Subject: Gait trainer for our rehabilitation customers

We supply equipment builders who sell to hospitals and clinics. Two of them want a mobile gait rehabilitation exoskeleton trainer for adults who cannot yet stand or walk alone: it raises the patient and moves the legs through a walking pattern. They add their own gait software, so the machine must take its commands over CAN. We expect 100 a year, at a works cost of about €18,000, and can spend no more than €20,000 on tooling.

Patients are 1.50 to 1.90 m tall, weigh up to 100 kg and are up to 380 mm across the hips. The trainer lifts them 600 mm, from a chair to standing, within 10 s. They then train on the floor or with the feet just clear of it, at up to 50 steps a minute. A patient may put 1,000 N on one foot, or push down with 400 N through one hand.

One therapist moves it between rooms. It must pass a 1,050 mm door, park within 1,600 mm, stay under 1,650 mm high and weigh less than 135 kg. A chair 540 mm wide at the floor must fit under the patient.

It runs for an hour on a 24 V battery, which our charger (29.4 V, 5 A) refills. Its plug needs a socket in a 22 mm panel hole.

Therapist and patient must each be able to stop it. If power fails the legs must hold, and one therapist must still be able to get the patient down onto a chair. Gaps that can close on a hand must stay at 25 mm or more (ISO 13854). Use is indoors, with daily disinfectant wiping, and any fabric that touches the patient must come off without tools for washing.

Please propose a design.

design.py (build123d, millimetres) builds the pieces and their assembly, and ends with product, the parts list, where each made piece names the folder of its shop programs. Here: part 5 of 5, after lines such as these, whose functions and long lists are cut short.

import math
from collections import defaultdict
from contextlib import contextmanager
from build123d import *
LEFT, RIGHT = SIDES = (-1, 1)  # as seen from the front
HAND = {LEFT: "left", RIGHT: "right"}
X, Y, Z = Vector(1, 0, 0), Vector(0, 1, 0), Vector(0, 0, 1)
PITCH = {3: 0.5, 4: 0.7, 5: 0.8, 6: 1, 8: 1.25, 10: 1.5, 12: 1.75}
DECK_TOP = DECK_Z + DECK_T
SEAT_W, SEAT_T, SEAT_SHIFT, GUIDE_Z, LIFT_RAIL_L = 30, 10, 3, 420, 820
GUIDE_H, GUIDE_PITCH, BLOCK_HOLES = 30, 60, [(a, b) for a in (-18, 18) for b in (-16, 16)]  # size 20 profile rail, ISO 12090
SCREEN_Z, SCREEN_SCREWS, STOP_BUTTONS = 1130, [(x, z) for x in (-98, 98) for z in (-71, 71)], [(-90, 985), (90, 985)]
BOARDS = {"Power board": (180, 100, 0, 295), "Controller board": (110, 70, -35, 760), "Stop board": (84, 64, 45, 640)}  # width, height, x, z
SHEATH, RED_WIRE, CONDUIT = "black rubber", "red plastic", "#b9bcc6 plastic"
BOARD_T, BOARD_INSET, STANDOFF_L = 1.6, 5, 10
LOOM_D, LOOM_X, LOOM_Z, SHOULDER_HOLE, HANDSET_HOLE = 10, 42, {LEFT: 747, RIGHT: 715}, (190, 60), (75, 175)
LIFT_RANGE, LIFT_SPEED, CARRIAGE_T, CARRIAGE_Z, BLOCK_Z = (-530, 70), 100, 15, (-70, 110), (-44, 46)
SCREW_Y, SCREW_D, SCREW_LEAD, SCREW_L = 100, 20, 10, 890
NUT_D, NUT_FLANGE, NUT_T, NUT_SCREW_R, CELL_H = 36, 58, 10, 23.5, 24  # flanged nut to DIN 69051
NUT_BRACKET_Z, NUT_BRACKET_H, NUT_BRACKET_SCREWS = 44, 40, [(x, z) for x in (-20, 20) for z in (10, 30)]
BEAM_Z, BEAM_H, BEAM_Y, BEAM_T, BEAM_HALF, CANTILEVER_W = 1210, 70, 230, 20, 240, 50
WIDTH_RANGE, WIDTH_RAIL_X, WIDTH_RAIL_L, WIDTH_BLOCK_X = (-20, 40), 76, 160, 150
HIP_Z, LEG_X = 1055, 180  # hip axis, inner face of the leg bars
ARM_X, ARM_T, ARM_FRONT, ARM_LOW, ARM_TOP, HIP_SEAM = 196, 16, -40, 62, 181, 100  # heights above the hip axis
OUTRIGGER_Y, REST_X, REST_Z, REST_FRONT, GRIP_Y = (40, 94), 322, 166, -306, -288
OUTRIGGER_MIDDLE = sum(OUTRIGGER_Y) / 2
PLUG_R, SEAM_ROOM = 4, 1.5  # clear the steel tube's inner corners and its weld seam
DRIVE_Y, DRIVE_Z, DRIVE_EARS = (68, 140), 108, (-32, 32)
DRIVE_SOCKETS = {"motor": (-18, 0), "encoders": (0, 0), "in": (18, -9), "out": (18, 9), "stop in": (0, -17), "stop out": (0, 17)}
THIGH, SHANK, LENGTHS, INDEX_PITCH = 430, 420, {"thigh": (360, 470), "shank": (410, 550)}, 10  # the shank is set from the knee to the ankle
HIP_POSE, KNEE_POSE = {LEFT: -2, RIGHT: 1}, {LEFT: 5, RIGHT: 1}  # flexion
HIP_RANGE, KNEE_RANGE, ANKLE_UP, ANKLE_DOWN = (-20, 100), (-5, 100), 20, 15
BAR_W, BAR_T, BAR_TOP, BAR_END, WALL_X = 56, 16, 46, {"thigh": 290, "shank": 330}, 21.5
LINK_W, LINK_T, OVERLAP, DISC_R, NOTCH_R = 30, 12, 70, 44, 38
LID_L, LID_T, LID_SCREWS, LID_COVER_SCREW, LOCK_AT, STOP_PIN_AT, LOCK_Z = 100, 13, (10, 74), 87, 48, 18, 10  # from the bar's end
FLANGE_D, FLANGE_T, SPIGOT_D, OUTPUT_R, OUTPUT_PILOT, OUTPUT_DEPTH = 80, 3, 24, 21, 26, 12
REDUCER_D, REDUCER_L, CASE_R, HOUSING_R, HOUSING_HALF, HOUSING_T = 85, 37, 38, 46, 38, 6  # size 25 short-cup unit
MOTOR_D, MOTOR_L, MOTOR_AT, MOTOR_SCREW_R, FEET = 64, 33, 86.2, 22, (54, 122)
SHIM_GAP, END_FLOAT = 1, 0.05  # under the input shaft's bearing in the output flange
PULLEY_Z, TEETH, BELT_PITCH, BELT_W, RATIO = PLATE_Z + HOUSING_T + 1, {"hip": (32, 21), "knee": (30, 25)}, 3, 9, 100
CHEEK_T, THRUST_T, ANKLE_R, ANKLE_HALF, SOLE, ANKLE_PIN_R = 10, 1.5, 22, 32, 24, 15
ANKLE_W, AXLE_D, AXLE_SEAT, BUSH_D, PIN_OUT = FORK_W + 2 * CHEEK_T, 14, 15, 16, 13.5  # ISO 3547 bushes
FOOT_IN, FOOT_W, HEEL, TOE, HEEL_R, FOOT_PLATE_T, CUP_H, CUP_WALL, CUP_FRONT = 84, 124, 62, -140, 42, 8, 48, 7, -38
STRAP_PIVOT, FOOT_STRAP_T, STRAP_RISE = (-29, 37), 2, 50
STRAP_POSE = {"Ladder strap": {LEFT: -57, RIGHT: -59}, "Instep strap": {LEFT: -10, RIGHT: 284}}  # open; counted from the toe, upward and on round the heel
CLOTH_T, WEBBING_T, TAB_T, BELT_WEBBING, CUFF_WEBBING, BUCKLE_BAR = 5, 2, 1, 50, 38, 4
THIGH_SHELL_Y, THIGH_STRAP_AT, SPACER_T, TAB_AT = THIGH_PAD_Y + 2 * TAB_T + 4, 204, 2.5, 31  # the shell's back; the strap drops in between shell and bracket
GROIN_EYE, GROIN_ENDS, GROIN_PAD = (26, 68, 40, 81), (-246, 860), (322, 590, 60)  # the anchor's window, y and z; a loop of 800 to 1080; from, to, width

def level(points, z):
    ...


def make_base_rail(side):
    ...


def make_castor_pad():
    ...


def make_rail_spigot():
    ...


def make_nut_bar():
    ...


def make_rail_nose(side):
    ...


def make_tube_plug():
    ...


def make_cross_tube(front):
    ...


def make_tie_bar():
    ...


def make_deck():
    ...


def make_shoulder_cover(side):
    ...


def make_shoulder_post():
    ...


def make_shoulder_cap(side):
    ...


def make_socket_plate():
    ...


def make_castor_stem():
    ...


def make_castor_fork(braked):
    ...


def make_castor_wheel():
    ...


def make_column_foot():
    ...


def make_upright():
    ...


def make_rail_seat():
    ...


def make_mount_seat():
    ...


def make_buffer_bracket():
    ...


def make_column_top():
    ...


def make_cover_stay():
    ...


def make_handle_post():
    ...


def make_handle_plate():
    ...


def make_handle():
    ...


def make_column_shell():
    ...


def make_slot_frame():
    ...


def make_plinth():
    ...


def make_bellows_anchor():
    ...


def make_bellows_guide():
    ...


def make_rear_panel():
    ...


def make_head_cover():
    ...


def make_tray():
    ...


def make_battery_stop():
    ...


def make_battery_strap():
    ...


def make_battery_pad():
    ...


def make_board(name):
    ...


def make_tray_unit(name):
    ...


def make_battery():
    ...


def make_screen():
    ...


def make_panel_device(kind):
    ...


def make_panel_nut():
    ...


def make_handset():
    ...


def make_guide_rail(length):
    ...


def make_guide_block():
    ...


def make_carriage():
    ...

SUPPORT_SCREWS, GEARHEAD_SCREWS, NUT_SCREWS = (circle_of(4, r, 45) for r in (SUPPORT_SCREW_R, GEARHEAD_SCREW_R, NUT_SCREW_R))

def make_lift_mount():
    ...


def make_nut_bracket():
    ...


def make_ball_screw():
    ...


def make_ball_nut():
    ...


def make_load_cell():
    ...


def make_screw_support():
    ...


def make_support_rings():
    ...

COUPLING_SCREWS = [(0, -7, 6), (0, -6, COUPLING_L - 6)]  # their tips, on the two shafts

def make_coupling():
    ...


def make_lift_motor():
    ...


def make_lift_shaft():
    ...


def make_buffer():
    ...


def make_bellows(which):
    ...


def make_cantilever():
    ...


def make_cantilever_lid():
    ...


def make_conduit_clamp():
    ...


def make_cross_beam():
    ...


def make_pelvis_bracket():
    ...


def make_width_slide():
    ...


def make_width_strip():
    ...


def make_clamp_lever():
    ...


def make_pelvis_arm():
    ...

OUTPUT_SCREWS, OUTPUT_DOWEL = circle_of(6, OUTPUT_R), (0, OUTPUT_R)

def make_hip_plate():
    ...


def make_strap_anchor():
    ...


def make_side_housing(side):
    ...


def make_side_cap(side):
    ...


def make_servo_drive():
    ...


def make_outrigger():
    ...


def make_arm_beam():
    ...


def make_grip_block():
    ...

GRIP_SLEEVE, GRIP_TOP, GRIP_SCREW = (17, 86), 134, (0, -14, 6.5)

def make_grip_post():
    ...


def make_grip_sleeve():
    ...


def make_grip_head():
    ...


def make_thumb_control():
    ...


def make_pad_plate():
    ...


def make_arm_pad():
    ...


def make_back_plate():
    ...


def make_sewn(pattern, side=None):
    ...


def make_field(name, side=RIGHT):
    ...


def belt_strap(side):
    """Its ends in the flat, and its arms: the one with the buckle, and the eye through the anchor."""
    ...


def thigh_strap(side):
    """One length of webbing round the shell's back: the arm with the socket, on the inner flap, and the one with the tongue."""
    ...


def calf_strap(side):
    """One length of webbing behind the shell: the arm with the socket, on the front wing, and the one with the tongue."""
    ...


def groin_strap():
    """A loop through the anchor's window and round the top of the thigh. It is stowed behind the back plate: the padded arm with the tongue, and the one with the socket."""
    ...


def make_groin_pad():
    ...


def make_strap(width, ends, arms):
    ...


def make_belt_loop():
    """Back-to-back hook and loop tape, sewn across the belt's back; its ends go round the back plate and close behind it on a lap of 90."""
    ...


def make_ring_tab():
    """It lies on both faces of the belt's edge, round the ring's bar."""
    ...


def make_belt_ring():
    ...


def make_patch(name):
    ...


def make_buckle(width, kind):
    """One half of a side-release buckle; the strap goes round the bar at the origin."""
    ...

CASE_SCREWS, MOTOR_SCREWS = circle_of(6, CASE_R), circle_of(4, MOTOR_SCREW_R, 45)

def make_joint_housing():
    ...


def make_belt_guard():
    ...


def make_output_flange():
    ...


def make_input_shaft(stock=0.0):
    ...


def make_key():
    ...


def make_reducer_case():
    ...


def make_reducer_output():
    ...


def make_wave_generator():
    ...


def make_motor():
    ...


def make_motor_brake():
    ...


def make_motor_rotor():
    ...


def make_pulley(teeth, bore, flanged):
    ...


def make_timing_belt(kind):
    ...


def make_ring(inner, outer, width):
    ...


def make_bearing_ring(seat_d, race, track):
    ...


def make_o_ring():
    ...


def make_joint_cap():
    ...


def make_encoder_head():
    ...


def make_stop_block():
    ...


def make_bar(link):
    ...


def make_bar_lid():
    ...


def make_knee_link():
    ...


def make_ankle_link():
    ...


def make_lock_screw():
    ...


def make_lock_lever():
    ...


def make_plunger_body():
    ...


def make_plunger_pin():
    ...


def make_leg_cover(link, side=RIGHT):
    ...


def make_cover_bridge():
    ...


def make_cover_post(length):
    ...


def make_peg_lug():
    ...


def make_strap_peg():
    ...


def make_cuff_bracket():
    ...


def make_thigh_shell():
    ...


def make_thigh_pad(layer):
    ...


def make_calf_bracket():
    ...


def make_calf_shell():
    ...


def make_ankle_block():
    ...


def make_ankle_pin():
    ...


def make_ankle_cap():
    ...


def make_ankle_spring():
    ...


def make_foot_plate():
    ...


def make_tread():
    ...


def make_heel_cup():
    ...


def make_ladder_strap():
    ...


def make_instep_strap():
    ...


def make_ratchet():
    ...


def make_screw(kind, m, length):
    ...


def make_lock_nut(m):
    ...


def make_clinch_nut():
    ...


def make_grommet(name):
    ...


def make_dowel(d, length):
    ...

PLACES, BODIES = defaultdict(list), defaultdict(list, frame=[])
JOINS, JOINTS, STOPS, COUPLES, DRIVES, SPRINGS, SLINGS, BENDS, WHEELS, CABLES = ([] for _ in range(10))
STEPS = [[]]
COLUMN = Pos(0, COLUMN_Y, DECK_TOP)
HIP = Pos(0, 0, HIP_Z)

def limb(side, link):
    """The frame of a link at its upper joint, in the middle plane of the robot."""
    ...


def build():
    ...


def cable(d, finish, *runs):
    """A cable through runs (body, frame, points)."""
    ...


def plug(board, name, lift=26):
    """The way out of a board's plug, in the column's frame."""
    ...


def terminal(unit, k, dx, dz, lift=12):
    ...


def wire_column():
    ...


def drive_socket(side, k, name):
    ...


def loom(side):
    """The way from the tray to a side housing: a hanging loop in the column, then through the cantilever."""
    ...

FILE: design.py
def wire_pelvis():
    power, controller, stop = BOARDS
    for s in SIDES:
        (loop, carried, arm), body, name = loom(s), f"{HAND[s]} pelvis arm", f"{HAND[s]} leg"
        supply = [*plug(power, name, 30), (68 - 8 * s, 224, 310), (78 - 8 * s, 222, 560), (54 - 10 * s, 220, LOOM_Z[s] - 40)]
        for d, finish, start, socket in ((LOOM_D, CONDUIT, supply, "in"), (4, SHEATH, plug(controller, name, 45), "in"), (3, SHEATH, plug(stop, name, 45), "stop in")):  # bus and stop lines lie in the same conduit
            cable(d, finish, ("frame", COLUMN, start + loop), carried, arm, (body, HIP, drive_socket(s, 1, socket)))
        cable(3, SHEATH, (body, HIP, [*drive_socket(s, 1, "stop out"), (s * 244, 128, 122), (s * 244, 82, 94), *drive_socket(s, 0, "stop in")]))
        cable(6, SHEATH, (body, HIP, [*drive_socket(s, 1, "out"), (s * 244, 128 + 18 * s, 124), (s * 246, 100 + 18 * s, 112), *drive_socket(s, 0, "in")]))
    x, middle = REST_X, OUTRIGGER_MIDDLE
    grip = [(239, 104, 138), (236, middle + 10, 138), (235, middle, REST_Z - 11), *[(at, middle, REST_Z) for at in (245, 256, x - 18, x - 8)], *[(x, y, REST_Z) for y in (middle - 8, middle - 18, -30)],
            (x, GRIP_Y + 30, REST_Z - 6), (x, GRIP_Y + 8, REST_Z - 6), (x, GRIP_Y, REST_Z - 1), (x, GRIP_Y, REST_Z + 8), (x, GRIP_Y, ARM_TOP + GRIP_TOP - 20)]
    for s, dx, bow, rise in ((LEFT, 5, (10, 215, 740), [(243, 138, 124)]), (RIGHT, 10, (0, 222, 710), [(246, 158, 124), (243, 136, 136)])):  # thumb stops, each in its side's conduit
        loop, carried, arm = loom(s)
        cable(3, SHEATH, ("frame", COLUMN, [*terminal("Safety relay", 0, dx, 1), bow, *loop]), carried, arm, (arm[0], HIP, [(s * u, y, z) for u, y, z in rise + grip]))
    cell = BEAM_Z - DECK_TOP + NUT_BRACKET_Z - CELL_H / 2
    cable(4, SHEATH, ("frame", COLUMN, [*plug(controller, "load cell"), (0, 225, 725), *loom(RIGHT)[0]]),  # tied to the right conduit's loop
          ("carriage", COLUMN, [(-LOOM_X, 74, cell - 190), (-48, SCREW_Y, cell - 16), (-NUT_FLANGE / 2 - 1, SCREW_Y, cell)]))


def wire_leg(side):
    hand, thigh, shank = HAND[side], limb(side, "thigh"), limb(side, "shank")

    def out(*points):
        return [(side * (LEG_X + u), y, z) for u, y, z in points]

    def from_drive(k, name, u, y):
        slack = [(66, 36, 134), (u + 10, 14, 161), (u, -10, 146), (u, -8, 112), (u, y - 3, 86), (u, y, 72)]  # a loop of 150; the hip draws 85
        plug_y = DRIVE_Y[k] + side * DRIVE_SOCKETS[name][0]
        return f"{hand} pelvis arm", HIP, drive_socket(side, k, name) + out(*[(65, plug_y - ahead, DRIVE_Z + 8) for ahead in (6, 24)[:k + 1]], *slack, (u, y, ARM_LOW))

    to_motor = out((43, 46.5, 0), (43, 43.5, -60), (42, 42, -122), (34, 22, -152), (27, 0, -140), (26, 0, -MOTOR_AT - MOTOR_D / 2))
    to_encoder = out((24, 46, 0), (24, 39, -26), (23, 22, -42), (22, 7, -48))
    past_hip = (f"{hand} thigh", thigh, out((35, 36, 31), (34, 46.5, 0), (34, 43.5, -60), (34, 42.5, -125), (44, 24, -175), (33, 0, -225), (29, -6, -296)))
    loop = (f"{hand} knee link", thigh, out((24, -22, -328), (18, -46, -360), (40, -70, -383), (72, -52, -380), (74, -12, -371), (52, 22, -376)))
    cable(6, SHEATH, from_drive(0, "motor", 54, 24), (f"{hand} thigh", thigh, out((44, 36, 32)) + to_motor))
    cable(2.5, SHEATH, from_drive(0, "encoders", 47, 15), (f"{hand} thigh", thigh, out((24, 24, 42)) + to_encoder))
    cable(7, CONDUIT, from_drive(1, "motor", 45, 24), past_hip, loop, (f"{hand} shank", shank, out((43, 39, 28)) + to_motor))
    cable(2.5, SHEATH, from_drive(1, "encoders", 45, 24), past_hip, loop, (f"{hand} shank", shank, out((25, 37, 30)) + to_encoder))  # in the knee's conduit


def wire():
    wire_column()
    wire_pelvis()
    for side in SIDES:
        wire_leg(side)


# ---------------------------------------------------------------- parts list

ANODISED = "#17181c anodised"
WHITE = "white paint"
GREY = "#7d8797 paint"
BLACK = "#17181c paint"
AL6061 = "aluminium 6061-T6"
AL7075 = "aluminium 7075-T6"
AL5052 = "aluminium 5052-H32"
S235 = "mild steel S235"
S355 = "structural steel S355"
CLOTH = "#15151a fabric"
CASTOR = "swivel castor 100 x 32, polyurethane tread, M12 stem, 110 kg"
BRAKE_CASTOR = "swivel castor 100 x 32 with brake pedal and direction lock, M12 stem, 110 kg"
BALL_SCREW = "rolled ball screw 20 x 10, 930 long, end machined for FK15, with flanged nut and safety nut"
SUPPORT = "fixed-end support unit FK15 with paired angular contact bearings"
LIFT_MOTOR = "servo gearmotor 24 V 400 W, 1.27 N m, 3000 rpm, 5:1, with multiturn absolute encoder and 1.5 N m spring-applied brake with hand release"
REDUCER = "strain wave reducer unit, size 25 short cup, 85 x 37, 100:1, 75 N m mean, 110 peak, 184 momentary, with lip seal and crossed roller output bearing for 156 N m"
MOTOR = "flat brushless servo motor 24 V 200 W, 0.64 N m, 3000 rpm, with incremental encoder and 1 N m spring-applied brake"
ENCODER = "magnetic scale ring 80 x 88"
PLUNGER = "spring-loaded indexing plunger M8, pin 4"
STANDARDS = {"Cap": "ISO4762", "Button": "ISO7380", "Countersunk": "ISO10642", "Set": "ISO4026", "Tapping": "TAPPING"}


def thread(d, at, along, length, male=False, pitch=None):
    return {"male": male, "d": d, "pitch": pitch or PITCH[d], "from": list(at), "to": list(Vector(at) + along * length)}


def tapped(d, points, along, length):
    return [thread(d, at, along, length) for at in points]


def lock_threads(link):
    return [thread(8, (s * BAR_W / 2, LOCK_AT - BAR_END[link], LOCK_Z), X * -s, (BAR_W - LINK_W) / 2) for s in SIDES]


def made(name, material, finish, **words):
    return name, {"folder": name.lower().replace(" ", "_"), "material": material, "finish": finish, **words}


def bought(name, what, finish, **words):
    return name, {"bought": what, "finish": finish, **words}


PIECES = dict([
    made("Base rail left", S355, WHITE),
    made("Base rail right", S355, WHITE),
    made("Castor pad", S235, WHITE),
    made("Rail spigot", S235, WHITE),
    made("Nut bar", S235, "blackened steel"),
    made("Rail nose left", "PA12", WHITE),
    made("Rail nose right", "PA12", WHITE),
    made("Front cross tube", S355, GREY),
    made("Rear cross tube", S355, GREY),
    made("Tie bar", S355, GREY),
    made("Deck", S355, GREY),
    made("Shoulder cover left", "ABS", "white plastic"),
    made("Shoulder cover right", "ABS", "white plastic"),
    made("Shoulder post", "ABS", "white plastic"),
    made("Shoulder cap left", "ABS", "#6f7888 plastic"),
    made("Shoulder cap right", "ABS", "#6f7888 plastic"),
    made("Socket plate", AL5052, GREY),
    made("Column foot", S355, GREY),
    made("Upright", S355, GREY),
    made("Rail seat", S235, GREY),
    made("Mount seat", S235, GREY),
    made("Buffer bracket", AL6061, "aluminium"),
    made("Column top", S355, GREY),
    made("Cover stay", S235, GREY),
    made("Handle post", S235, GREY),
    made("Handle plate", S235, GREY),
    made("Handle", S235, GREY),
    made("Column shell", "ABS", "white plastic"),
    made("Slot frame", AL5052, GREY),
    made("Plinth", AL5052, GREY),
    made("Bellows anchor", AL5052, "aluminium"),
    made("Rear panel", AL5052, WHITE),
    made("Head cover", "PA12", GREY),
    made("Tray", AL5052, "aluminium"),
    made("Battery stop", S235, GREY),
    made("Battery strap", AL5052, "aluminium"),
    made("Battery pad", "foam", "black rubber"),
    made("Power board", "FR4", "green plastic"),
    made("Controller board", "FR4", "green plastic"),
    made("Stop board", "FR4", "green plastic"),
    made("Carriage", AL6061, "aluminium"),
    made("Lift mount", AL6061, "aluminium"),
    made("Nut bracket", AL6061, "aluminium"),
    made("Cantilever", AL6061, ANODISED),
    made("Conduit clamp", "PA12", BLACK),
    made("Cross beam", AL6061, "aluminium"),
    made("Pelvis bracket", AL6061, "#7d8797 anodised"),
    made("Width slide", AL6061, "aluminium"),
    made("Width strip", "stainless steel 304", "stainless steel"),
    made("Pelvis arm", AL6061, "#7d8797 anodised"),
    made("Hip plate", AL7075, "#4b515b anodised"),
    made("Strap anchor", "stainless steel 304", "stainless steel"),
    made("Side housing left", "PA12", WHITE),
    made("Side housing right", "PA12", WHITE),
    made("Side cap left", "PA12", WHITE),
    made("Side cap right", "PA12", WHITE),
    made("Outrigger", AL6061, "aluminium"),
    made("Arm beam", S355, GREY),
    made("Grip block", AL6061, "#2b2d36 anodised", threads=[thread(12, (0, 0, 12), -Z, 24 - SEAM_ROOM)]),
    made("Grip post", AL6061, "polished aluminium", threads=[thread(12, (0, 0, -3), -Z, 12, male=True), thread(12, (0, 0, GRIP_SLEEVE[1] + 3), Z, 12, male=True)]),
    made("Grip sleeve", "rubber EPDM", "black rubber"),
    made("Grip head", AL6061, ANODISED, threads=[thread(12, (0, 0, 0), Z, 18), thread(3, GRIP_SCREW, Y, 8)]),
    made("Pad plate", AL5052, "aluminium"),
    made("Arm pad", "foam", "#c4c3c8 plastic"),
    made("Back plate", AL5052, ANODISED),
    made("Waist belt", "fabric", CLOTH),
    made("Lumbar pad", "fabric", "#24242b fabric"),
    made("Lumbar strip", "fabric", "#2c2b33 fabric"),
    made("Belt loop", "fabric", "#2c2b33 fabric"),
    made("Belt strap left", "fabric", "#e3bd1c fabric"),
    made("Outer flap left", "fabric", CLOTH),
    made("Inner flap left", "fabric", CLOTH),
    made("Calf wrap left", "fabric", CLOTH),
    made("Belt strap right", "fabric", "#e3bd1c fabric"),
    made("Outer flap right", "fabric", CLOTH),
    made("Inner flap right", "fabric", CLOTH),
    made("Calf wrap right", "fabric", CLOTH),
    made("Thigh strap right", "fabric", "#2c2b33 fabric"),
    made("Thigh strap left", "fabric", "#2c2b33 fabric"),
    made("Calf strap right", "fabric", "#2c2b33 fabric"),
    made("Calf strap left", "fabric", "#2c2b33 fabric"),
    made("Loop patch", "fabric", "#202029 fabric"),
    made("Loop tab", "fabric", "#202029 fabric"),
    made("Hook patch", "fabric", "#202029 fabric"),
    made("Hook tab", "fabric", "#202029 fabric"),
    made("Waist loop field", "fabric", "#202029 fabric"),
    *[made(f"{name} field {hand}", "fabric", "#202029 fabric") for name in ("Thigh hook", "Thigh loop", "Calf hook") for hand in HAND.values()],
    made("Ring tab", "fabric", "#2c2b33 fabric"),
    made("Groin strap", "fabric", "#2c2b33 fabric"),
    made("Groin pad", "fabric", "#24242b fabric"),
    made("Joint housing", AL7075, ANODISED),
    made("Belt guard", "PA12", BLACK),
    made("Output flange", AL7075, ANODISED),
    made("Joint cap", AL5052, "aluminium"),
    made("Input shaft", "steel C45", "steel"),
    made("Stop block", "steel C45", "blackened steel"),
    made("Thigh bar", AL6061, ANODISED, threads=lock_threads("thigh")),
    made("Shank bar", AL6061, ANODISED, threads=lock_threads("shank")),
    made("Bar lid", AL6061, ANODISED),
    made("Knee link", AL7075, ANODISED),
    made("Ankle link", AL7075, ANODISED),
    made("Lock screw", "stainless steel 303", "stainless steel", threads=[thread(8, (0, 0, 2), Z, 15, male=True)]),
    made("Lock lever", AL6061, ANODISED),
    made("Peg lug", AL6061, ANODISED),
    made("Thigh cover left", "ABS", "white plastic"),
    made("Thigh cover right", "ABS", "white plastic"),
    made("Shank cover", "ABS", "white plastic"),
    made("Cover bridge", AL6061, ANODISED),
    made("Cuff bracket", AL5052, ANODISED),
    made("Thigh shell", AL5052, ANODISED),
    made("Thigh pad", "fabric", "#1d1d23 fabric"),
    made("Thigh liner", "fabric", "#1d1d23 fabric"),
    made("Calf bracket", AL5052, ANODISED),
    made("Calf shell", AL5052, ANODISED),
    made("Calf pad", "fabric", "#24242b fabric"),
    made("Ankle block", AL6061, "#30343d anodised"),
    made("Ankle pin", "stainless steel 303", "stainless steel"),
    made("Ankle cap", AL6061, "#30343d anodised"),
    made("Ankle spring", "spring steel", "steel"),
    made("Foot plate", AL7075, ANODISED),
    made("Tread", "rubber NR", "black rubber"),
    made("Heel cup", "PA12", BLACK),
    made("Ladder strap", "PP", "black plastic"),
    made("Instep strap", "PP", "black plastic"),
    made("Bellows guide", AL5052, "aluminium"),
    made("Cantilever lid", AL6061, ANODISED),
    bought("Tube plug", "ribbed tube plug 60 x 30", "black plastic", material="LDPE", grams=10),
    bought("Castor stem", CASTOR, "blackened steel", grams=160, threads=[thread(12, (0, 0, 0), Z, 15, male=True)]),
    bought("Castor fork", CASTOR, "blackened steel", grams=240),
    bought("Castor wheel", CASTOR, "#5c7c9e plastic", grams=220),
    bought("Brake castor stem", BRAKE_CASTOR, "blackened steel", grams=160, threads=[thread(12, (0, 0, 0), Z, 15, male=True)]),
    bought("Brake castor fork", BRAKE_CASTOR, "blackened steel", grams=330),
    bought("Brake castor wheel", BRAKE_CASTOR, "#5c7c9e plastic", grams=220),
    bought("Lift rail", "profile guide rail HGR20 x 820", "steel", grams=1810),
    bought("Width rail", "profile guide rail HGR20 x 160", "steel", grams=350),
    bought("Guide block", "linear ball guide block HGH20CA", "steel", grams=300, threads=tapped(5, level(BLOCK_HOLES, GUIDE_H), -Z, 6)),
    bought("Ball screw", BALL_SCREW, "steel", grams=2000, threads=[thread(15, (0, 0, -11), -Z, 10, male=True, pitch=1)]),
    bought("Ball nut", BALL_SCREW, "steel", grams=480),
    bought("Screw support", SUPPORT, "blackened steel", grams=310),
    bought("Support rings", SUPPORT, "steel", grams=70),
    bought("Bearing nut", "bearing lock nut M15 x 1", "blackened steel", grams=18, threads=[thread(15, (0, 0, 0), Z, 8, pitch=1)]),
    bought("Coupling", "backlash-free jaw coupling 32 x 42, bores 12 and 14 with keyways and set screws, 12 N m", "aluminium", grams=70, threads=tapped(4, COUPLING_SCREWS, -Y, 8.5)),
    bought("Lift motor", LIFT_MOTOR, "#2a2d33 paint", grams=2300),
    bought("Lift motor shaft", LIFT_MOTOR, "steel", grams=170),
    bought("Load cell", "ring load cell 5 kN, push and pull, with 24 V CAN amplifier", "stainless steel", grams=260, threads=tapped(6, level(NUT_SCREWS, 0), Z, 11) + tapped(6, level(NUT_SCREWS, CELL_H), -Z, 11)),
    bought("Buffer", "rubber buffer 20 x 25 with M6 stud", "black rubber", grams=16, threads=[thread(6, (0, 0, 0), -Z, 10, male=True)]),
    bought("Lower slot cover", "flat folding bellows, coated fabric, 80 wide, 600 stroke, lower", CLOTH, material="fabric", grams=90),
    bought("Upper slot cover", "flat folding bellows, coated fabric, 80 wide, 600 stroke, upper", CLOTH, material="fabric", grams=90),
    bought("Battery", "lithium battery pack 24 V 20 Ah, 60 A, 120 A peak, with BMS protection, thermistor and 80 A fuse, in an ABS case", "#27406e plastic", material="ABS", grams=4200),
    bought("Contactor", "DC contactor 24 V coil, 80 A", "black plastic", grams=300),
    bought("Brake resistor", "braking resistor 3.3 ohm 100 W with 30 V shunt regulator and thermal cut-out", "aluminium", grams=150),
    bought("Lift drive", "servo drive 24 V, 25 A rated, 50 A peak, CAN, with two-channel safe torque off (STO), a brake output on a supply of its own, and dynamic braking into 1 ohm when off", "#2a2d33 plastic", grams=260),
    bought("Safety relay", "two-channel safety relay 24 V with reset, three force-guided NO outputs of 6 A", "yellow plastic", grams=220),

    bought("Reserve cells", "primary lithium pack 27 V 1.5 Ah, nine CR123A, with protection by PTC thermistor, in an ABS case", "#27406e plastic", material="ABS", grams=175),
    bought("Touch screen", "7 inch touch panel 24 V 8 W, CAN", "black plastic", grams=650, threads=tapped(4, level(SCREEN_SCREWS, 0), Z, 8)),
    bought("Stop button", "emergency stop switch 22 mm, latching, 2 NC, 24 V 3 A", "red plastic", grams=45, threads=[thread(22, (0, 0, 0), -Z, 22, male=True, pitch=1)]),
    bought("Lowering knob", "spring-return pull knob 22 mm with Bowden cable", "red plastic", grams=110, threads=[thread(22, (0, 0, 0), -Z, 22, male=True, pitch=1)]),
    bought("Leg release switch", "selector switch 22 mm, latching, 1 NO and 2 NC, 24 V 3 A", "yellow plastic", grams=45, threads=[thread(22, (0, 0, 0), -Z, 22, male=True, pitch=1)]),
    bought("Key switch", "key switch 22 mm, 24 V 5 A", "chrome", grams=45, threads=[thread(22, (0, 0, 0), -Z, 22, male=True, pitch=1)]),
    bought("Charge socket", "keyed charge socket 22 mm, 29.4 V 5 A", "chrome", grams=45, threads=[thread(22, (0, 0, 0), -Z, 22, male=True, pitch=1)]),
    bought("CAN socket", "panel socket 22 mm for CAN, M12 five-pin", "chrome", grams=45, threads=[thread(22, (0, 0, 0), -Z, 22, male=True, pitch=1)]),
    bought("Panel nut", "panel nut M22 x 1", "zinc steel", grams=6, threads=[thread(22, (0, 0, 0), -Z, 4, pitch=1)]),
    bought("Handset", "three-button handset (up, down, reset on a contact of its own) 24 V with coiled five-core lead", "#3b3d55 plastic", grams=120),
    bought("Thumb control", "thumb stop button, 2 NC, 24 V 1 A, with four-core lead", "black plastic", grams=6),
    bought("Clamp lever", "adjustable clamp lever M8 x 18, zinc alloy", BLACK, grams=55, threads=[thread(8, (0, 0, 0), -Z, 18, male=True)]),
    bought("Servo drive", "brushless servo drive 24 V, 15 A rated, 30 A peak, CAN, with two-channel safe torque off (STO), a brake output on a supply of its own with a diode-coupled release input, and 30 A loop-through", "#2a2d33 plastic", grams=110),
    bought("Reducer case", REDUCER, "blackened steel", grams=760, threads=tapped(4, level(CASE_SCREWS, REDUCER_L), -Z, 12)),
    bought("Reducer output", REDUCER, "steel", grams=330, threads=tapped(5, level(OUTPUT_SCREWS, 0), Z, OUTPUT_DEPTH)),
    bought("Wave generator", REDUCER, "steel", grams=110),
    bought("Motor", MOTOR, "#2a2d33 paint", grams=330, threads=tapped(4, level(MOTOR_SCREWS, 0), -Z, 8)),
    bought("Motor rotor", MOTOR, "steel", grams=130),
    bought("Motor brake", MOTOR, "blackened steel", grams=150),
    bought("Input pulley", "timing pulley HTD 3M, 30 teeth, plain, bore 10", "aluminium", grams=17, threads=[thread(3, (5, 0, 6), X, 8)]),
    bought("Motor pulley", "timing pulley HTD 3M, 25 teeth, flanged, bore 8", "aluminium", grams=12, threads=[thread(3, (4, 0, 6), X, 7)]),
    bought("Timing belt", "toothed belt HTD 255-3M-9", "black rubber", material="rubber", grams=6),
    bought("Hip input pulley", "timing pulley HTD 3M, 32 teeth, plain, bore 10", "aluminium", grams=19, threads=[thread(3, (5, 0, 6), X, 8)]),
    bought("Hip motor pulley", "timing pulley HTD 3M, 21 teeth, flanged, bore 8", "aluminium", grams=9, threads=[thread(3, (4, 0, 6), X, 4.4)]),
    bought("Hip timing belt", "toothed belt HTD 252-3M-9", "black rubber", material="rubber", grams=6),
    bought("Bearing outer ring", "BEARING 6800", "steel"),
    bought("Bearing inner ring", "BEARING 6800", "steel"),
    bought("Bearing shim", "steel shim rings DIN 988 13 x 19, a pack of about 0.95, chosen at assembly", "steel", grams=1.1),
    bought("O-ring", "ORING 64x1.5", "black rubber"),
    bought("Encoder ring", ENCODER, "blackened steel", grams=35),
    bought("Encoder head", "absolute magnetic read head, 16 bit, 5 V", "black plastic", grams=6),
    bought("Plunger body", PLUNGER, "stainless steel", grams=8, threads=[thread(8, (0, 0, 0), -Z, 12, male=True)]),
    bought("Plunger pin", PLUNGER, "black plastic", grams=6),
    bought("Strap peg", "mushroom knob 16 x 53 with M5 stud", "black plastic", grams=6, threads=[thread(5, (0, 0, 0), -Z, 8, male=True)]),
    bought("Ankle bush", "steel-backed PTFE plain bush 14 x 16 x 10, ISO 3547", "steel", grams=4),
    bought("Thrust washer", "plain polymer thrust washer 15 x 24 x 1.5", "black plastic", material="acetal (POM)", grams=0.6),
    bought("Belt buckle", "side-release safety buckle 50 mm, aluminium, 4 kN, socket", BLACK, grams=45),
    bought("Belt buckle tongue", "side-release safety buckle 50 mm, aluminium, 4 kN, adjustable tongue", BLACK, grams=35),
    bought("Belt ring", "D-ring for 20 mm webbing", "black plastic", material="acetal (POM)", grams=2),
    bought("Groin buckle", "side-release safety buckle 38 mm, aluminium, 4 kN, socket", BLACK, grams=34),
    bought("Groin buckle tongue", "side-release safety buckle 38 mm, aluminium, 4 kN, adjustable tongue", BLACK, grams=26),
    bought("Cuff buckle", "side-release buckle 38 mm, 1.2 kN, socket", "black plastic", material="acetal (POM)", grams=14),
    bought("Cuff buckle tongue", "side-release buckle 38 mm, 1.2 kN, adjustable tongue", "black plastic", material="acetal (POM)", grams=10),
    bought("Ratchet buckle", "ratchet buckle for 18 mm ladder strap", "blackened steel", grams=18, threads=[thread(4, (0, 0, 0), Z, 4)]),
    bought("Cover post 10 mm", "hexagon spacer M3 x 10, male-female, steel", "zinc steel", grams=2, threads=[thread(3, (0, 0, 0), -Z, 6, male=True), thread(3, (0, 0, 10), -Z, 7)]),
    bought("Cover post 12 mm", "hexagon spacer M3 x 12, male-female, steel", "zinc steel", grams=2, threads=[thread(3, (0, 0, 0), -Z, 6, male=True), thread(3, (0, 0, 12), -Z, 7)]),
    bought("Cover post 16 mm", "hexagon spacer M3 x 16, male-female, steel", "zinc steel", grams=2, threads=[thread(3, (0, 0, 0), -Z, 6, male=True), thread(3, (0, 0, 16), -Z, 7)]),
    bought("Standoff", "STANDOFF M3x10", "zinc steel"),
    bought("Lock nut M4", "ISO10511 M4", "zinc steel"),
    bought("Lock nut M10", "ISO7040 M10", "zinc steel"),
    bought("Washer M4", "ISO7089 M4", "stainless steel"),
    bought("Spacer", "steel spacer ring 5.3 x 10 x 2.5", "zinc steel", grams=1.1),
    bought("Clinch nut", "CLINCH M4", "zinc steel"),
    bought("Loom grommet", "split rubber strain relief grommet 25 x 10", "black rubber", material="rubber"),
    bought("Cord grip", "split rubber strain relief grommet 18 x 2.5", "black rubber", material="rubber"),
    bought("Conduit grommet", "split rubber grommet 20 x 10", "black rubber", material="rubber"),
    bought("Key", "parallel key DIN 6885 A 3 x 3 x 9", "steel", grams=0.6),
])


def fastener(name):
    """Cap screws are class 12.9, other screws that carry load 10.9; all go in with medium threadlocker, but for those in plastics and lock nuts."""
    kind, size = name.split()[0], name.split()[-1]
    if kind == "Dowel":
        return bought(name, f"hardened dowel pin to ISO 8734, m6, {size}", "steel")
    if kind == "Cap":
        return bought(name, f"{STANDARDS[kind]} {size} 12.9", "blackened steel")
    if kind == "Countersunk" or kind == "Button" and not size.startswith(("M3", "M4")):
        return bought(name, f"{STANDARDS[kind]} {size} 10.9", "zinc steel")
    return bought(name, f"{STANDARDS[kind]} {size}", "stainless steel")


def copies(name, piece):
    return [place * piece for place in PLACES[name]]


def sole(hip, knee, ankle):
    """Heel and toe of a foot plate, from the hip axis."""
    foot = Rot(X=-hip) * Pos(0, 0, -THIGH) * Rot(X=knee) * Pos(0, 0, -SHANK) * Rot(X=ankle - ANKLE_UP)
    return [(foot * Pos(0, y, -SOLE - FOOT_PLATE_T - 3)).position for y in (HEEL, TOE)]


def exercise(poses):
    moves, before, last, roll = [], None, {}, 0
    for left, right, bearing in poses:
        legs, move = {LEFT: left, RIGHT: right}, {}
        for side, (hip, knee, ankle) in legs.items():
            move |= {f"{HAND[side]} hip": hip - HIP_POSE[side], f"{HAND[side]} knee": knee - KNEE_POSE[side], f"{HAND[side]} ankle": ankle}
            move |= {f"{HAND[side]} {strap.lower()}": STRAP_RISE - pose[side] for strap, pose in STRAP_POSE.items()}
        move["lift"] = math.ceil(FLOOR_GAP - HIP_Z - min(at.Z for leg in legs.values() for at in sole(*leg)))
        roll += round(sole(*legs[bearing])[0].Y - sole(*before[bearing])[0].Y) if before else 0
        seconds = max(abs(move[drive["joint"]] - last.get(drive["joint"], 0)) / drive["speed"] for drive in DRIVES)
        moves.append({"move": move | {"roll": roll}, "seconds": max(0.2, math.ceil(10 * seconds) / 10), "steady": True})
        before, last = legs, move
    return moves


FLOOR_GAP = 3
GAIT = [(4, 6, 18), (-4, 9, 7), (-11, 14, 5), (6, 38, 7), (24, 58, 10), (23, 32, 17), (18, 5, 24), (11, 7, 24)]  # hip, knee and ankle from mid stance through toe off, swing and heel strike
SIT_AND_STAND = [(*[(angle, angle, ANKLE_UP)] * 2, LEFT) for angle in (*range(2, 62, 10), *range(62, 0, -10))]
WALK = [((3, 4, 19), (18, 32, 4), LEFT)] + [(GAIT[k % 8], GAIT[(k + 4) % 8], RIGHT if 2 < k % 8 < 7 else LEFT) for k in range(11)]

if __name__ == "__main__":
    build()
    assembly = Compound(children=[
        *copies("Base rail left", make_base_rail(LEFT)),  # Base rail left
        *copies("Base rail right", make_base_rail(RIGHT)),  # Base rail right
        *copies("Castor pad", make_castor_pad()),  # Castor pad
        *copies("Rail spigot", make_rail_spigot()),  # Rail spigot
        *copies("Nut bar", make_nut_bar()),  # Nut bar
        *copies("Rail nose left", make_rail_nose(LEFT)),  # Rail nose left
        *copies("Rail nose right", make_rail_nose(RIGHT)),  # Rail nose right
        *copies("Front cross tube", make_cross_tube(True)),  # Front cross tube
        *copies("Rear cross tube", make_cross_tube(False)),  # Rear cross tube
        *copies("Tie bar", make_tie_bar()),  # Tie bar
        *copies("Deck", make_deck()),  # Deck
        *copies("Shoulder cover left", make_shoulder_cover(LEFT)),  # Shoulder cover left
        *copies("Shoulder cover right", make_shoulder_cover(RIGHT)),  # Shoulder cover right
        *copies("Shoulder post", make_shoulder_post()),  # Shoulder post
        *copies("Shoulder cap left", make_shoulder_cap(LEFT)),  # Shoulder cap left
        *copies("Shoulder cap right", make_shoulder_cap(RIGHT)),  # Shoulder cap right
        *copies("Socket plate", make_socket_plate()),  # Socket plate
        *copies("Column foot", make_column_foot()),  # Column foot
        *copies("Upright", make_upright()),  # Upright
        *copies("Rail seat", make_rail_seat()),  # Rail seat
        *copies("Mount seat", make_mount_seat()),  # Mount seat
        *copies("Buffer bracket", make_buffer_bracket()),  # Buffer bracket
        *copies("Column top", make_column_top()),  # Column top
        *copies("Cover stay", make_cover_stay()),  # Cover stay
        *copies("Handle post", make_handle_post()),  # Handle post
        *copies("Handle plate", make_handle_plate()),  # Handle plate
        *copies("Handle", make_handle()),  # Handle
        *copies("Column shell", make_column_shell()),  # Column shell
        *copies("Slot frame", make_slot_frame()),  # Slot frame
        *copies("Plinth", make_plinth()),  # Plinth
        *copies("Bellows anchor", make_bellows_anchor()),  # Bellows anchor
        *copies("Rear panel", make_rear_panel()),  # Rear panel
        *copies("Head cover", make_head_cover()),  # Head cover
        *copies("Tray", make_tray()),  # Tray
        *copies("Battery stop", make_battery_stop()),  # Battery stop
        *copies("Battery strap", make_battery_strap()),  # Battery strap
        *copies("Battery pad", make_battery_pad()),  # Battery pad
        *copies("Power board", make_board("Power board")),  # Power board
        *copies("Controller board", make_board("Controller board")),  # Controller board
        *copies("Stop board", make_board("Stop board")),  # Stop board
        *copies("Carriage", make_carriage()),  # Carriage
        *copies("Lift mount", make_lift_mount()),  # Lift mount
        *copies("Nut bracket", make_nut_bracket()),  # Nut bracket
        *copies("Cantilever", make_cantilever()),  # Cantilever
        *copies("Cantilever lid", make_cantilever_lid()),  # Cantilever lid
        *copies("Conduit clamp", make_conduit_clamp()),  # Conduit clamp
        *copies("Cross beam", make_cross_beam()),  # Cross beam
        *copies("Pelvis bracket", make_pelvis_bracket()),  # Pelvis bracket
        *copies("Width slide", make_width_slide()),  # Width slide
        *copies("Width strip", make_width_strip()),  # Width strip
        *copies("Pelvis arm", make_pelvis_arm()),  # Pelvis arm
        *copies("Hip plate", make_hip_plate()),  # Hip plate
        *copies("Strap anchor", make_strap_anchor()),  # Strap anchor
        *copies("Side housing left", make_side_housing(LEFT)),  # Side housing left
        *copies("Side housing right", make_side_housing(RIGHT)),  # Side housing right
        *copies("Side cap left", make_side_cap(LEFT)),  # Side cap left
        *copies("Side cap right", make_side_cap(RIGHT)),  # Side cap right
        *copies("Outrigger", make_outrigger()),  # Outrigger
        *copies("Arm beam", make_arm_beam()),  # Arm beam
        *copies("Grip block", make_grip_block()),  # Grip block
        *copies("Grip post", make_grip_post()),  # Grip post
        *copies("Grip sleeve", make_grip_sleeve()),  # Grip sleeve
        *copies("Grip head", make_grip_head()),  # Grip head
        *copies("Pad plate", make_pad_plate()),  # Pad plate
        *copies("Arm pad", make_arm_pad()),  # Arm pad
        *copies("Back plate", make_back_plate()),  # Back plate
        *copies("Waist belt", make_sewn("Waist belt")),  # Waist belt
        *copies("Lumbar pad", make_patch("Lumbar pad")),  # Lumbar pad
        *copies("Lumbar strip", make_patch("Lumbar strip")),  # Lumbar strip
        *copies("Belt loop", make_belt_loop()),  # Belt loop
        *copies("Belt strap left", make_strap(BELT_WEBBING, *belt_strap(LEFT))),  # Belt strap left
        *copies("Outer flap left", make_sewn("Outer flap", LEFT)),  # Outer flap left
        *copies("Inner flap left", make_sewn("Inner flap", LEFT)),  # Inner flap left
        *copies("Calf wrap left", make_sewn("Calf wrap", LEFT)),  # Calf wrap left
        *copies("Belt strap right", make_strap(BELT_WEBBING, *belt_strap(RIGHT))),  # Belt strap right
        *copies("Outer flap right", make_sewn("Outer flap", RIGHT)),  # Outer flap right
        *copies("Inner flap right", make_sewn("Inner flap", RIGHT)),  # Inner flap right
        *copies("Calf wrap right", make_sewn("Calf wrap", RIGHT)),  # Calf wrap right
        *copies("Thigh strap right", make_strap(CUFF_WEBBING, *thigh_strap(RIGHT))),  # Thigh strap right
        *copies("Thigh strap left", make_strap(CUFF_WEBBING, *thigh_strap(LEFT))),  # Thigh strap left
        *copies("Calf strap right", make_strap(CUFF_WEBBING, *calf_strap(RIGHT))),  # Calf strap right
        *copies("Calf strap left", make_strap(CUFF_WEBBING, *calf_strap(LEFT))),  # Calf strap left
        *copies("Loop patch", make_field("Loop patch")),  # Loop patch
        *copies("Loop tab", make_patch("Loop tab")),  # Loop tab
        *copies("Hook patch", make_patch("Hook patch")),  # Hook patch
        *copies("Hook tab", make_patch("Hook tab")),  # Hook tab
        *copies("Waist loop field", make_field("Waist loop field")),  # Waist loop field
        *copies("Thigh hook field left", make_field("Thigh hook field", LEFT)),  # Thigh hook field left
        *copies("Thigh hook field right", make_field("Thigh hook field", RIGHT)),  # Thigh hook field right
        *copies("Thigh loop field left", make_field("Thigh loop field", LEFT)),  # Thigh loop field left
        *copies("Thigh loop field right", make_field("Thigh loop field", RIGHT)),  # Thigh loop field right
        *copies("Calf hook field left", make_field("Calf hook field", LEFT)),  # Calf hook field left
        *copies("Calf hook field right", make_field("Calf hook field", RIGHT)),  # Calf hook field right
        *copies("Ring tab", make_ring_tab()),  # Ring tab
        *copies("Groin strap", make_strap(CUFF_WEBBING, GROIN_ENDS, groin_strap())),  # Groin strap
        *copies("Groin pad", make_groin_pad()),  # Groin pad
        *copies("Joint housing", make_joint_housing()),  # Joint housing
        *copies("Belt guard", make_belt_guard()),  # Belt guard
        *copies("Output flange", make_output_flange()),  # Output flange
        *copies("Joint cap", make_joint_cap()),  # Joint cap
        *copies("Input shaft", make_input_shaft()),  # Input shaft
        *copies("Stop block", make_stop_block()),  # Stop block
        *copies("Thigh bar", make_bar("thigh")),  # Thigh bar
        *copies("Shank bar", make_bar("shank")),  # Shank bar
        *copies("Bar lid", make_bar_lid()),  # Bar lid
        *copies("Knee link", make_knee_link()),  # Knee link
        *copies("Ankle link", make_ankle_link()),  # Ankle link
        *copies("Lock screw", make_lock_screw()),  # Lock screw
        *copies("Lock lever", make_lock_lever()),  # Lock lever
        *copies("Peg lug", make_peg_lug()),  # Peg lug
        *copies("Thigh cover left", make_leg_cover("thigh", LEFT)),  # Thigh cover left
        *copies("Thigh cover right", make_leg_cover("thigh", RIGHT)),  # Thigh cover right
        *copies("Shank cover", make_leg_cover("shank")),  # Shank cover
        *copies("Cover bridge", make_cover_bridge()),  # Cover bridge
        *copies("Cuff bracket", make_cuff_bracket()),  # Cuff bracket
        *copies("Thigh shell", make_thigh_shell()),  # Thigh shell
        *copies("Thigh pad", make_thigh_pad(1)),  # Thigh pad
        *copies("Thigh liner", make_thigh_pad(2)),  # Thigh liner
        *copies("Calf bracket", make_calf_bracket()),  # Calf bracket
        *copies("Calf shell", make_calf_shell()),  # Calf shell
        *copies("Calf pad", make_patch("Calf pad")),  # Calf pad
        *copies("Ankle block", make_ankle_block()),  # Ankle block
        *copies("Ankle pin", make_ankle_pin()),  # Ankle pin
        *copies("Ankle cap", make_ankle_cap()),  # Ankle cap
        *copies("Ankle spring", make_ankle_spring()),  # Ankle spring
        *copies("Foot plate", make_foot_plate()),  # Foot plate
        *copies("Tread", make_tread()),  # Tread
        *copies("Heel cup", make_heel_cup()),  # Heel cup
        *copies("Ladder strap", make_ladder_strap()),  # Ladder strap
        *copies("Instep strap", make_instep_strap()),  # Instep strap
        *copies("Bellows guide", make_bellows_guide()),  # Bellows guide
        *copies("Tube plug", make_tube_plug()),  # Tube plug
        *copies("Castor stem", make_castor_stem()),  # Castor stem
        *copies("Castor fork", make_castor_fork(False)),  # Castor fork
        *copies("Castor wheel", make_castor_wheel()),  # Castor wheel
        *copies("Brake castor stem", make_castor_stem()),  # Brake castor stem
        *copies("Brake castor fork", make_castor_fork(True)),  # Brake castor fork
        *copies("Brake castor wheel", make_castor_wheel()),  # Brake castor wheel
        *copies("Lift rail", make_guide_rail(LIFT_RAIL_L)),  # Lift rail
        *copies("Width rail", make_guide_rail(WIDTH_RAIL_L)),  # Width rail
        *copies("Guide block", make_guide_block()),  # Guide block
        *copies("Ball screw", make_ball_screw()),  # Ball screw
        *copies("Ball nut", make_ball_nut()),  # Ball nut
        *copies("Screw support", make_screw_support()),  # Screw support
        *copies("Support rings", make_support_rings()),  # Support rings
        *copies("Bearing nut", make_ring(15, 25, 8)),  # Bearing nut
        *copies("Coupling", make_coupling()),  # Coupling
        *copies("Lift motor", make_lift_motor()),  # Lift motor
        *copies("Lift motor shaft", make_lift_shaft()),  # Lift motor shaft
        *copies("Load cell", make_load_cell()),  # Load cell
        *copies("Buffer", make_buffer()),  # Buffer
        *copies("Lower slot cover", make_bellows("lower")),  # Lower slot cover
        *copies("Upper slot cover", make_bellows("upper")),  # Upper slot cover
        *copies("Battery", make_battery()),  # Battery
        *copies("Contactor", make_tray_unit("Contactor")),  # Contactor
        *copies("Brake resistor", make_tray_unit("Brake resistor")),  # Brake resistor
        *copies("Lift drive", make_tray_unit("Lift drive")),  # Lift drive
        *copies("Safety relay", make_tray_unit("Safety relay")),  # Safety relay
        *copies("Reserve cells", make_tray_unit("Reserve cells")),  # Reserve cells
        *copies("Touch screen", make_screen()),  # Touch screen
        *copies("Stop button", make_panel_device("stop")),  # Stop button
        *copies("Lowering knob", make_panel_device("pull")),  # Lowering knob
        *copies("Leg release switch", make_panel_device("selector")),  # Leg release switch
        *copies("Key switch", make_panel_device("key")),  # Key switch
        *copies("Charge socket", make_panel_device("socket")),  # Charge socket
        *copies("CAN socket", make_panel_device("socket")),  # CAN socket
        *copies("Panel nut", make_panel_nut()),  # Panel nut
        *copies("Handset", make_handset()),  # Handset
        *copies("Thumb control", make_thumb_control()),  # Thumb control
        *copies("Clamp lever", make_clamp_lever()),  # Clamp lever
        *copies("Servo drive", make_servo_drive()),  # Servo drive
        *copies("Reducer case", make_reducer_case()),  # Reducer case
        *copies("Reducer output", make_reducer_output()),  # Reducer output
        *copies("Wave generator", make_wave_generator()),  # Wave generator
        *copies("Motor", make_motor()),  # Motor
        *copies("Motor rotor", make_motor_rotor()),  # Motor rotor
        *copies("Motor brake", make_motor_brake()),  # Motor brake
        *copies("Input pulley", make_pulley(TEETH["knee"][0], 10, False)),  # Input pulley
        *copies("Motor pulley", make_pulley(TEETH["knee"][1], 8, True)),  # Motor pulley
        *copies("Timing belt", make_timing_belt("knee")),  # Timing belt
        *copies("Hip input pulley", make_pulley(TEETH["hip"][0], 10, False)),  # Hip input pulley
        *copies("Hip motor pulley", make_pulley(TEETH["hip"][1], 8, True)),  # Hip motor pulley
        *copies("Hip timing belt", make_timing_belt("hip")),  # Hip timing belt
        *copies("Bearing outer ring", make_bearing_ring(19, 6.6, 6.05)),  # Bearing outer ring
        *copies("Bearing inner ring", make_bearing_ring(10, 6.45, 6)),  # Bearing inner ring
        *copies("Bearing shim", make_ring(13.2, 18.9, SHIM_GAP - END_FLOAT)),  # Bearing shim
        *copies("O-ring", make_o_ring()),  # O-ring
        *copies("Encoder ring", make_ring(FLANGE_D + 0.05, 2 * DISC_R, FLANGE_T)),  # Encoder ring
        *copies("Encoder head", make_encoder_head()),  # Encoder head
        *copies("Plunger body", make_plunger_body()),  # Plunger body
        *copies("Plunger pin", make_plunger_pin()),  # Plunger pin
        *copies("Strap peg", make_strap_peg()),  # Strap peg
        *copies("Ankle bush", make_ring(AXLE_D + 0.02, BUSH_D + 0.04, CHEEK_T)),  # Ankle bush
        *copies("Thrust washer", make_ring(AXLE_SEAT + 0.2, 24, THRUST_T)),  # Thrust washer
        *copies("Belt buckle", make_buckle(50, "socket")),  # Belt buckle
        *copies("Belt buckle tongue", make_buckle(50, "tongue")),  # Belt buckle tongue
        *copies("Belt ring", make_belt_ring()),  # Belt ring
        *copies("Groin buckle", make_buckle(38, "socket")),  # Groin buckle
        *copies("Groin buckle tongue", make_buckle(38, "tongue")),  # Groin buckle tongue
        *copies("Cuff buckle", make_buckle(38, "socket")),  # Cuff buckle
        *copies("Cuff buckle tongue", make_buckle(38, "tongue")),  # Cuff buckle tongue
        *copies("Ratchet buckle", make_ratchet()),  # Ratchet buckle
        *copies("Cover post 10 mm", make_cover_post(10)),  # Cover post 10 mm
        *copies("Cover post 12 mm", make_cover_post(12)),  # Cover post 12 mm
        *copies("Cover post 16 mm", make_cover_post(16)),  # Cover post 16 mm
        *copies("Standoff", make_ring(3, 4.2, STANDOFF_L)),  # Standoff
        *copies("Lock nut M4", make_lock_nut(4)),  # Lock nut M4
        *copies("Lock nut M10", make_lock_nut(10)),  # Lock nut M10
        *copies("Washer M4", make_ring(4.3, 9, 0.8)),  # Washer M4
        *copies("Spacer", make_ring(5.3, 10, SPACER_T)),  # Spacer
        *copies("Clinch nut", make_clinch_nut()),  # Clinch nut
        *copies("Loom grommet", make_grommet("Loom grommet")),  # Loom grommet
        *copies("Cord grip", make_grommet("Cord grip")),  # Cord grip
        *copies("Conduit grommet", make_grommet("Conduit grommet")),  # Conduit grommet
        *copies("Key", make_key()),  # Key
        *copies("Button screw M3x6", make_screw("Button", 3, 6)),  # Button screw M3x6
        *copies("Button screw M3x8", make_screw("Button", 3, 8)),  # Button screw M3x8
        *copies("Button screw M4x6", make_screw("Button", 4, 6)),  # Button screw M4x6
        *copies("Button screw M4x8", make_screw("Button", 4, 8)),  # Button screw M4x8
        *copies("Button screw M4x10", make_screw("Button", 4, 10)),  # Button screw M4x10
        *copies("Button screw M4x12", make_screw("Button", 4, 12)),  # Button screw M4x12
        *copies("Button screw M4x20", make_screw("Button", 4, 20)),  # Button screw M4x20
        *copies("Button screw M5x8", make_screw("Button", 5, 8)),  # Button screw M5x8
        *copies("Button screw M5x10", make_screw("Button", 5, 10)),  # Button screw M5x10
        *copies("Button screw M5x12", make_screw("Button", 5, 12)),  # Button screw M5x12
        *copies("Button screw M5x16", make_screw("Button", 5, 16)),  # Button screw M5x16
        *copies("Button screw M5x20", make_screw("Button", 5, 20)),  # Button screw M5x20
        *copies("Button screw M6x30", make_screw("Button", 6, 30)),  # Button screw M6x30
        *copies("Button screw M8x20", make_screw("Button", 8, 20)),  # Button screw M8x20
        *copies("Button screw M8x25", make_screw("Button", 8, 25)),  # Button screw M8x25
        *copies("Button screw M8x30", make_screw("Button", 8, 30)),  # Button screw M8x30
        *copies("Cap screw M4x16", make_screw("Cap", 4, 16)),  # Cap screw M4x16
        *copies("Cap screw M5x16", make_screw("Cap", 5, 16)),  # Cap screw M5x16
        *copies("Cap screw M5x20", make_screw("Cap", 5, 20)),  # Cap screw M5x20
        *copies("Cap screw M5x25", make_screw("Cap", 5, 25)),  # Cap screw M5x25
        *copies("Cap screw M6x20", make_screw("Cap", 6, 20)),  # Cap screw M6x20
        *copies("Cap screw M6x50", make_screw("Cap", 6, 50)),  # Cap screw M6x50
        *copies("Cap screw M8x20", make_screw("Cap", 8, 20)),  # Cap screw M8x20
        *copies("Cap screw M8x30", make_screw("Cap", 8, 30)),  # Cap screw M8x30
        *copies("Cap screw M8x35", make_screw("Cap", 8, 35)),  # Cap screw M8x35
        *copies("Cap screw M10x35", make_screw("Cap", 10, 35)),  # Cap screw M10x35
        *copies("Countersunk screw M4x12", make_screw("Countersunk", 4, 12)),  # Countersunk screw M4x12
        *copies("Countersunk screw M4x16", make_screw("Countersunk", 4, 16)),  # Countersunk screw M4x16
        *copies("Countersunk screw M4x30", make_screw("Countersunk", 4, 30)),  # Countersunk screw M4x30
        *copies("Countersunk screw M5x12", make_screw("Countersunk", 5, 12)),  # Countersunk screw M5x12
        *copies("Countersunk screw M5x16", make_screw("Countersunk", 5, 16)),  # Countersunk screw M5x16
        *copies("Countersunk screw M5x25", make_screw("Countersunk", 5, 25)),  # Countersunk screw M5x25
        *copies("Countersunk screw M5x30", make_screw("Countersunk", 5, 30)),  # Countersunk screw M5x30
        *copies("Set screw M3x4", make_screw("Set", 3, 4)),  # Set screw M3x4
        *copies("Set screw M3x6", make_screw("Set", 3, 6)),  # Set screw M3x6
        *copies("Set screw M3x8", make_screw("Set", 3, 8)),  # Set screw M3x8
        *copies("Set screw M4x8", make_screw("Set", 4, 8)),  # Set screw M4x8
        *copies("Tapping screw 2.9x13", make_screw("Tapping", 2.9, 13)),  # Tapping screw 2.9x13
        *copies("Tapping screw 2.9x16", make_screw("Tapping", 2.9, 16)),  # Tapping screw 2.9x16
        *copies("Tapping screw 3.9x16", make_screw("Tapping", 3.9, 16)),  # Tapping screw 3.9x16
        *copies("Dowel 3x16", make_dowel(3, 16)),  # Dowel 3x16
        *copies("Dowel 4x12", make_dowel(4, 12)),  # Dowel 4x12
        *copies("Dowel 5x20", make_dowel(5, 20)),  # Dowel 5x20
        *copies("Dowel 5x45", make_dowel(5, 45)),  # Dowel 5x45
        *copies("Dowel 6x16", make_dowel(6, 16)),  # Dowel 6x16
        *copies("Dowel 6x20", make_dowel(6, 20)),  # Dowel 6x20
        *copies("Dowel 8x20", make_dowel(8, 20)),  # Dowel 8x20
    ])

    product = {
        "name": "Gait rehabilitation exoskeleton trainer",
        "yearly": 100,
        "pieces": PIECES | dict(fastener(name) for name in PLACES if name not in PIECES),
        "bodies": BODIES, "joins": JOINS, "joints": JOINTS, "stops": STOPS, "couples": COUPLES, "drives": DRIVES,
        "springs": SPRINGS, "slings": SLINGS, "bends": BENDS, "order": STEPS[0],
        "rolls": {"along": [0, -1, 0], "wheels": WHEELS},
        "tolerances": {"together": [["Cantilever", "Cantilever lid"]]},
        # Supply: battery 24 V 20 Ah, 60 A, 120 A peak, with its own 80 A fuse; charged through the shoulder's socket (fuse 7.5 A, blocking diode).
        # Motor rail, 24 V 60 A: battery, both contactors in series, power board (10 mm2, on studs). It has four fused branches:
        #   Left leg and right leg (30 A each, 4 mm2; 20 A rated, 40 A peak): a conduit each to the knee's servo drive, looped on to the hip's.
        #     Each motor (10 A, 20 A peak), its brake (0.3 A, on the brake rail), its encoder and the joint's read head: a servo drive of its own, by the leg cables.
        #   Lift (30 A; 21 A at 3 kN): lift drive; motor with brake, and absolute encoder, by two leads. Braking resistor (5 A).
        # Logic rail, 24 V 3 A (fuse 5 A), by the battery's light lead: key switch, controller (3.3 V on the board), screen, load cell, safety relay, stop board, the drives' logic; CAN joins them.
        #   The controller's second CAN port leads to the socket on the rear panel, for the outside computer.
        # Safety relay: its two channels run through both stop buttons, the patient's two thumb stops and the leg release switch.
        #   The handset's reset contact starts it; the controller trips it by cutting its supply. The handset's up and down are inputs of the controller.
        #   Its three outputs go by the stop board and one stop cable each to the lift drive and to either leg's two drives, past controller and CAN:
        #   STO A and STO B, 24 V 0.3 A each: the safe torque off inputs of all five drives, and one contactor's coil each.
        #   Brake rail, 24 V 1.5 A: the supply of all five brakes, which each drive switches on only once it holds the load.
        #   No brake draws on the motor rail, so a stop locks hips, knees and lift even while the sinking lift feeds that rail; so does a blown fuse or a flat battery.
        # Release rail, 27 V 1.2 A, from the reserve cells (fuse 2 A) by the leg release switch and the stop cables, straight to the four leg brakes; the switch trips the relay as well.
        #   In an emergency it frees hips and knees, with the patient in the groin straps. The therapist bends the knees and pulls the lowering knob, which lifts
        #   the lift's brake by hand, and the patient sinks onto a chair at some 35 mm/s against the drive's dynamic braking.
        # The controller sets the weight relief from the load cell and stops the lift when it pushes down by 100 N;
        #   it limits the thigh's and the shank's angles behind the plumb line to 60 degrees together, which keeps the longest leg's heel off the column.
        "cables": CABLES,
        "tools": [{"on": "Pelvis bracket-1", "at": [0, 0, HIP_Z], "payload_kg": 100}],
        "carries": [{"on": ["Strap anchor-1", "Strap anchor-2"], "newtons": 1000}],
        "show": exercise(SIT_AND_STAND + WALK),
        "spec": {"grams": 105000,
                 "volts": 24, "run_hours": 1,
                 "work": [{"drive": "lift", "by": "motor", "out": "lift", "travel": LIFT_RANGE[1] - LIFT_RANGE[0], "newtons": 1000, "rated": 3000}],
                 "loads": [{"on": "Foot plate-2", "newtons": 500, "way": [0, 0, -1]}, {"on": "Foot plate-1", "newtons": 1000, "way": [0, 0, -1]},  # standing on both legs, and on one
                           {"on": "Grip post-2", "newtons": 400, "way": [0, 0, -1]}]},
    }
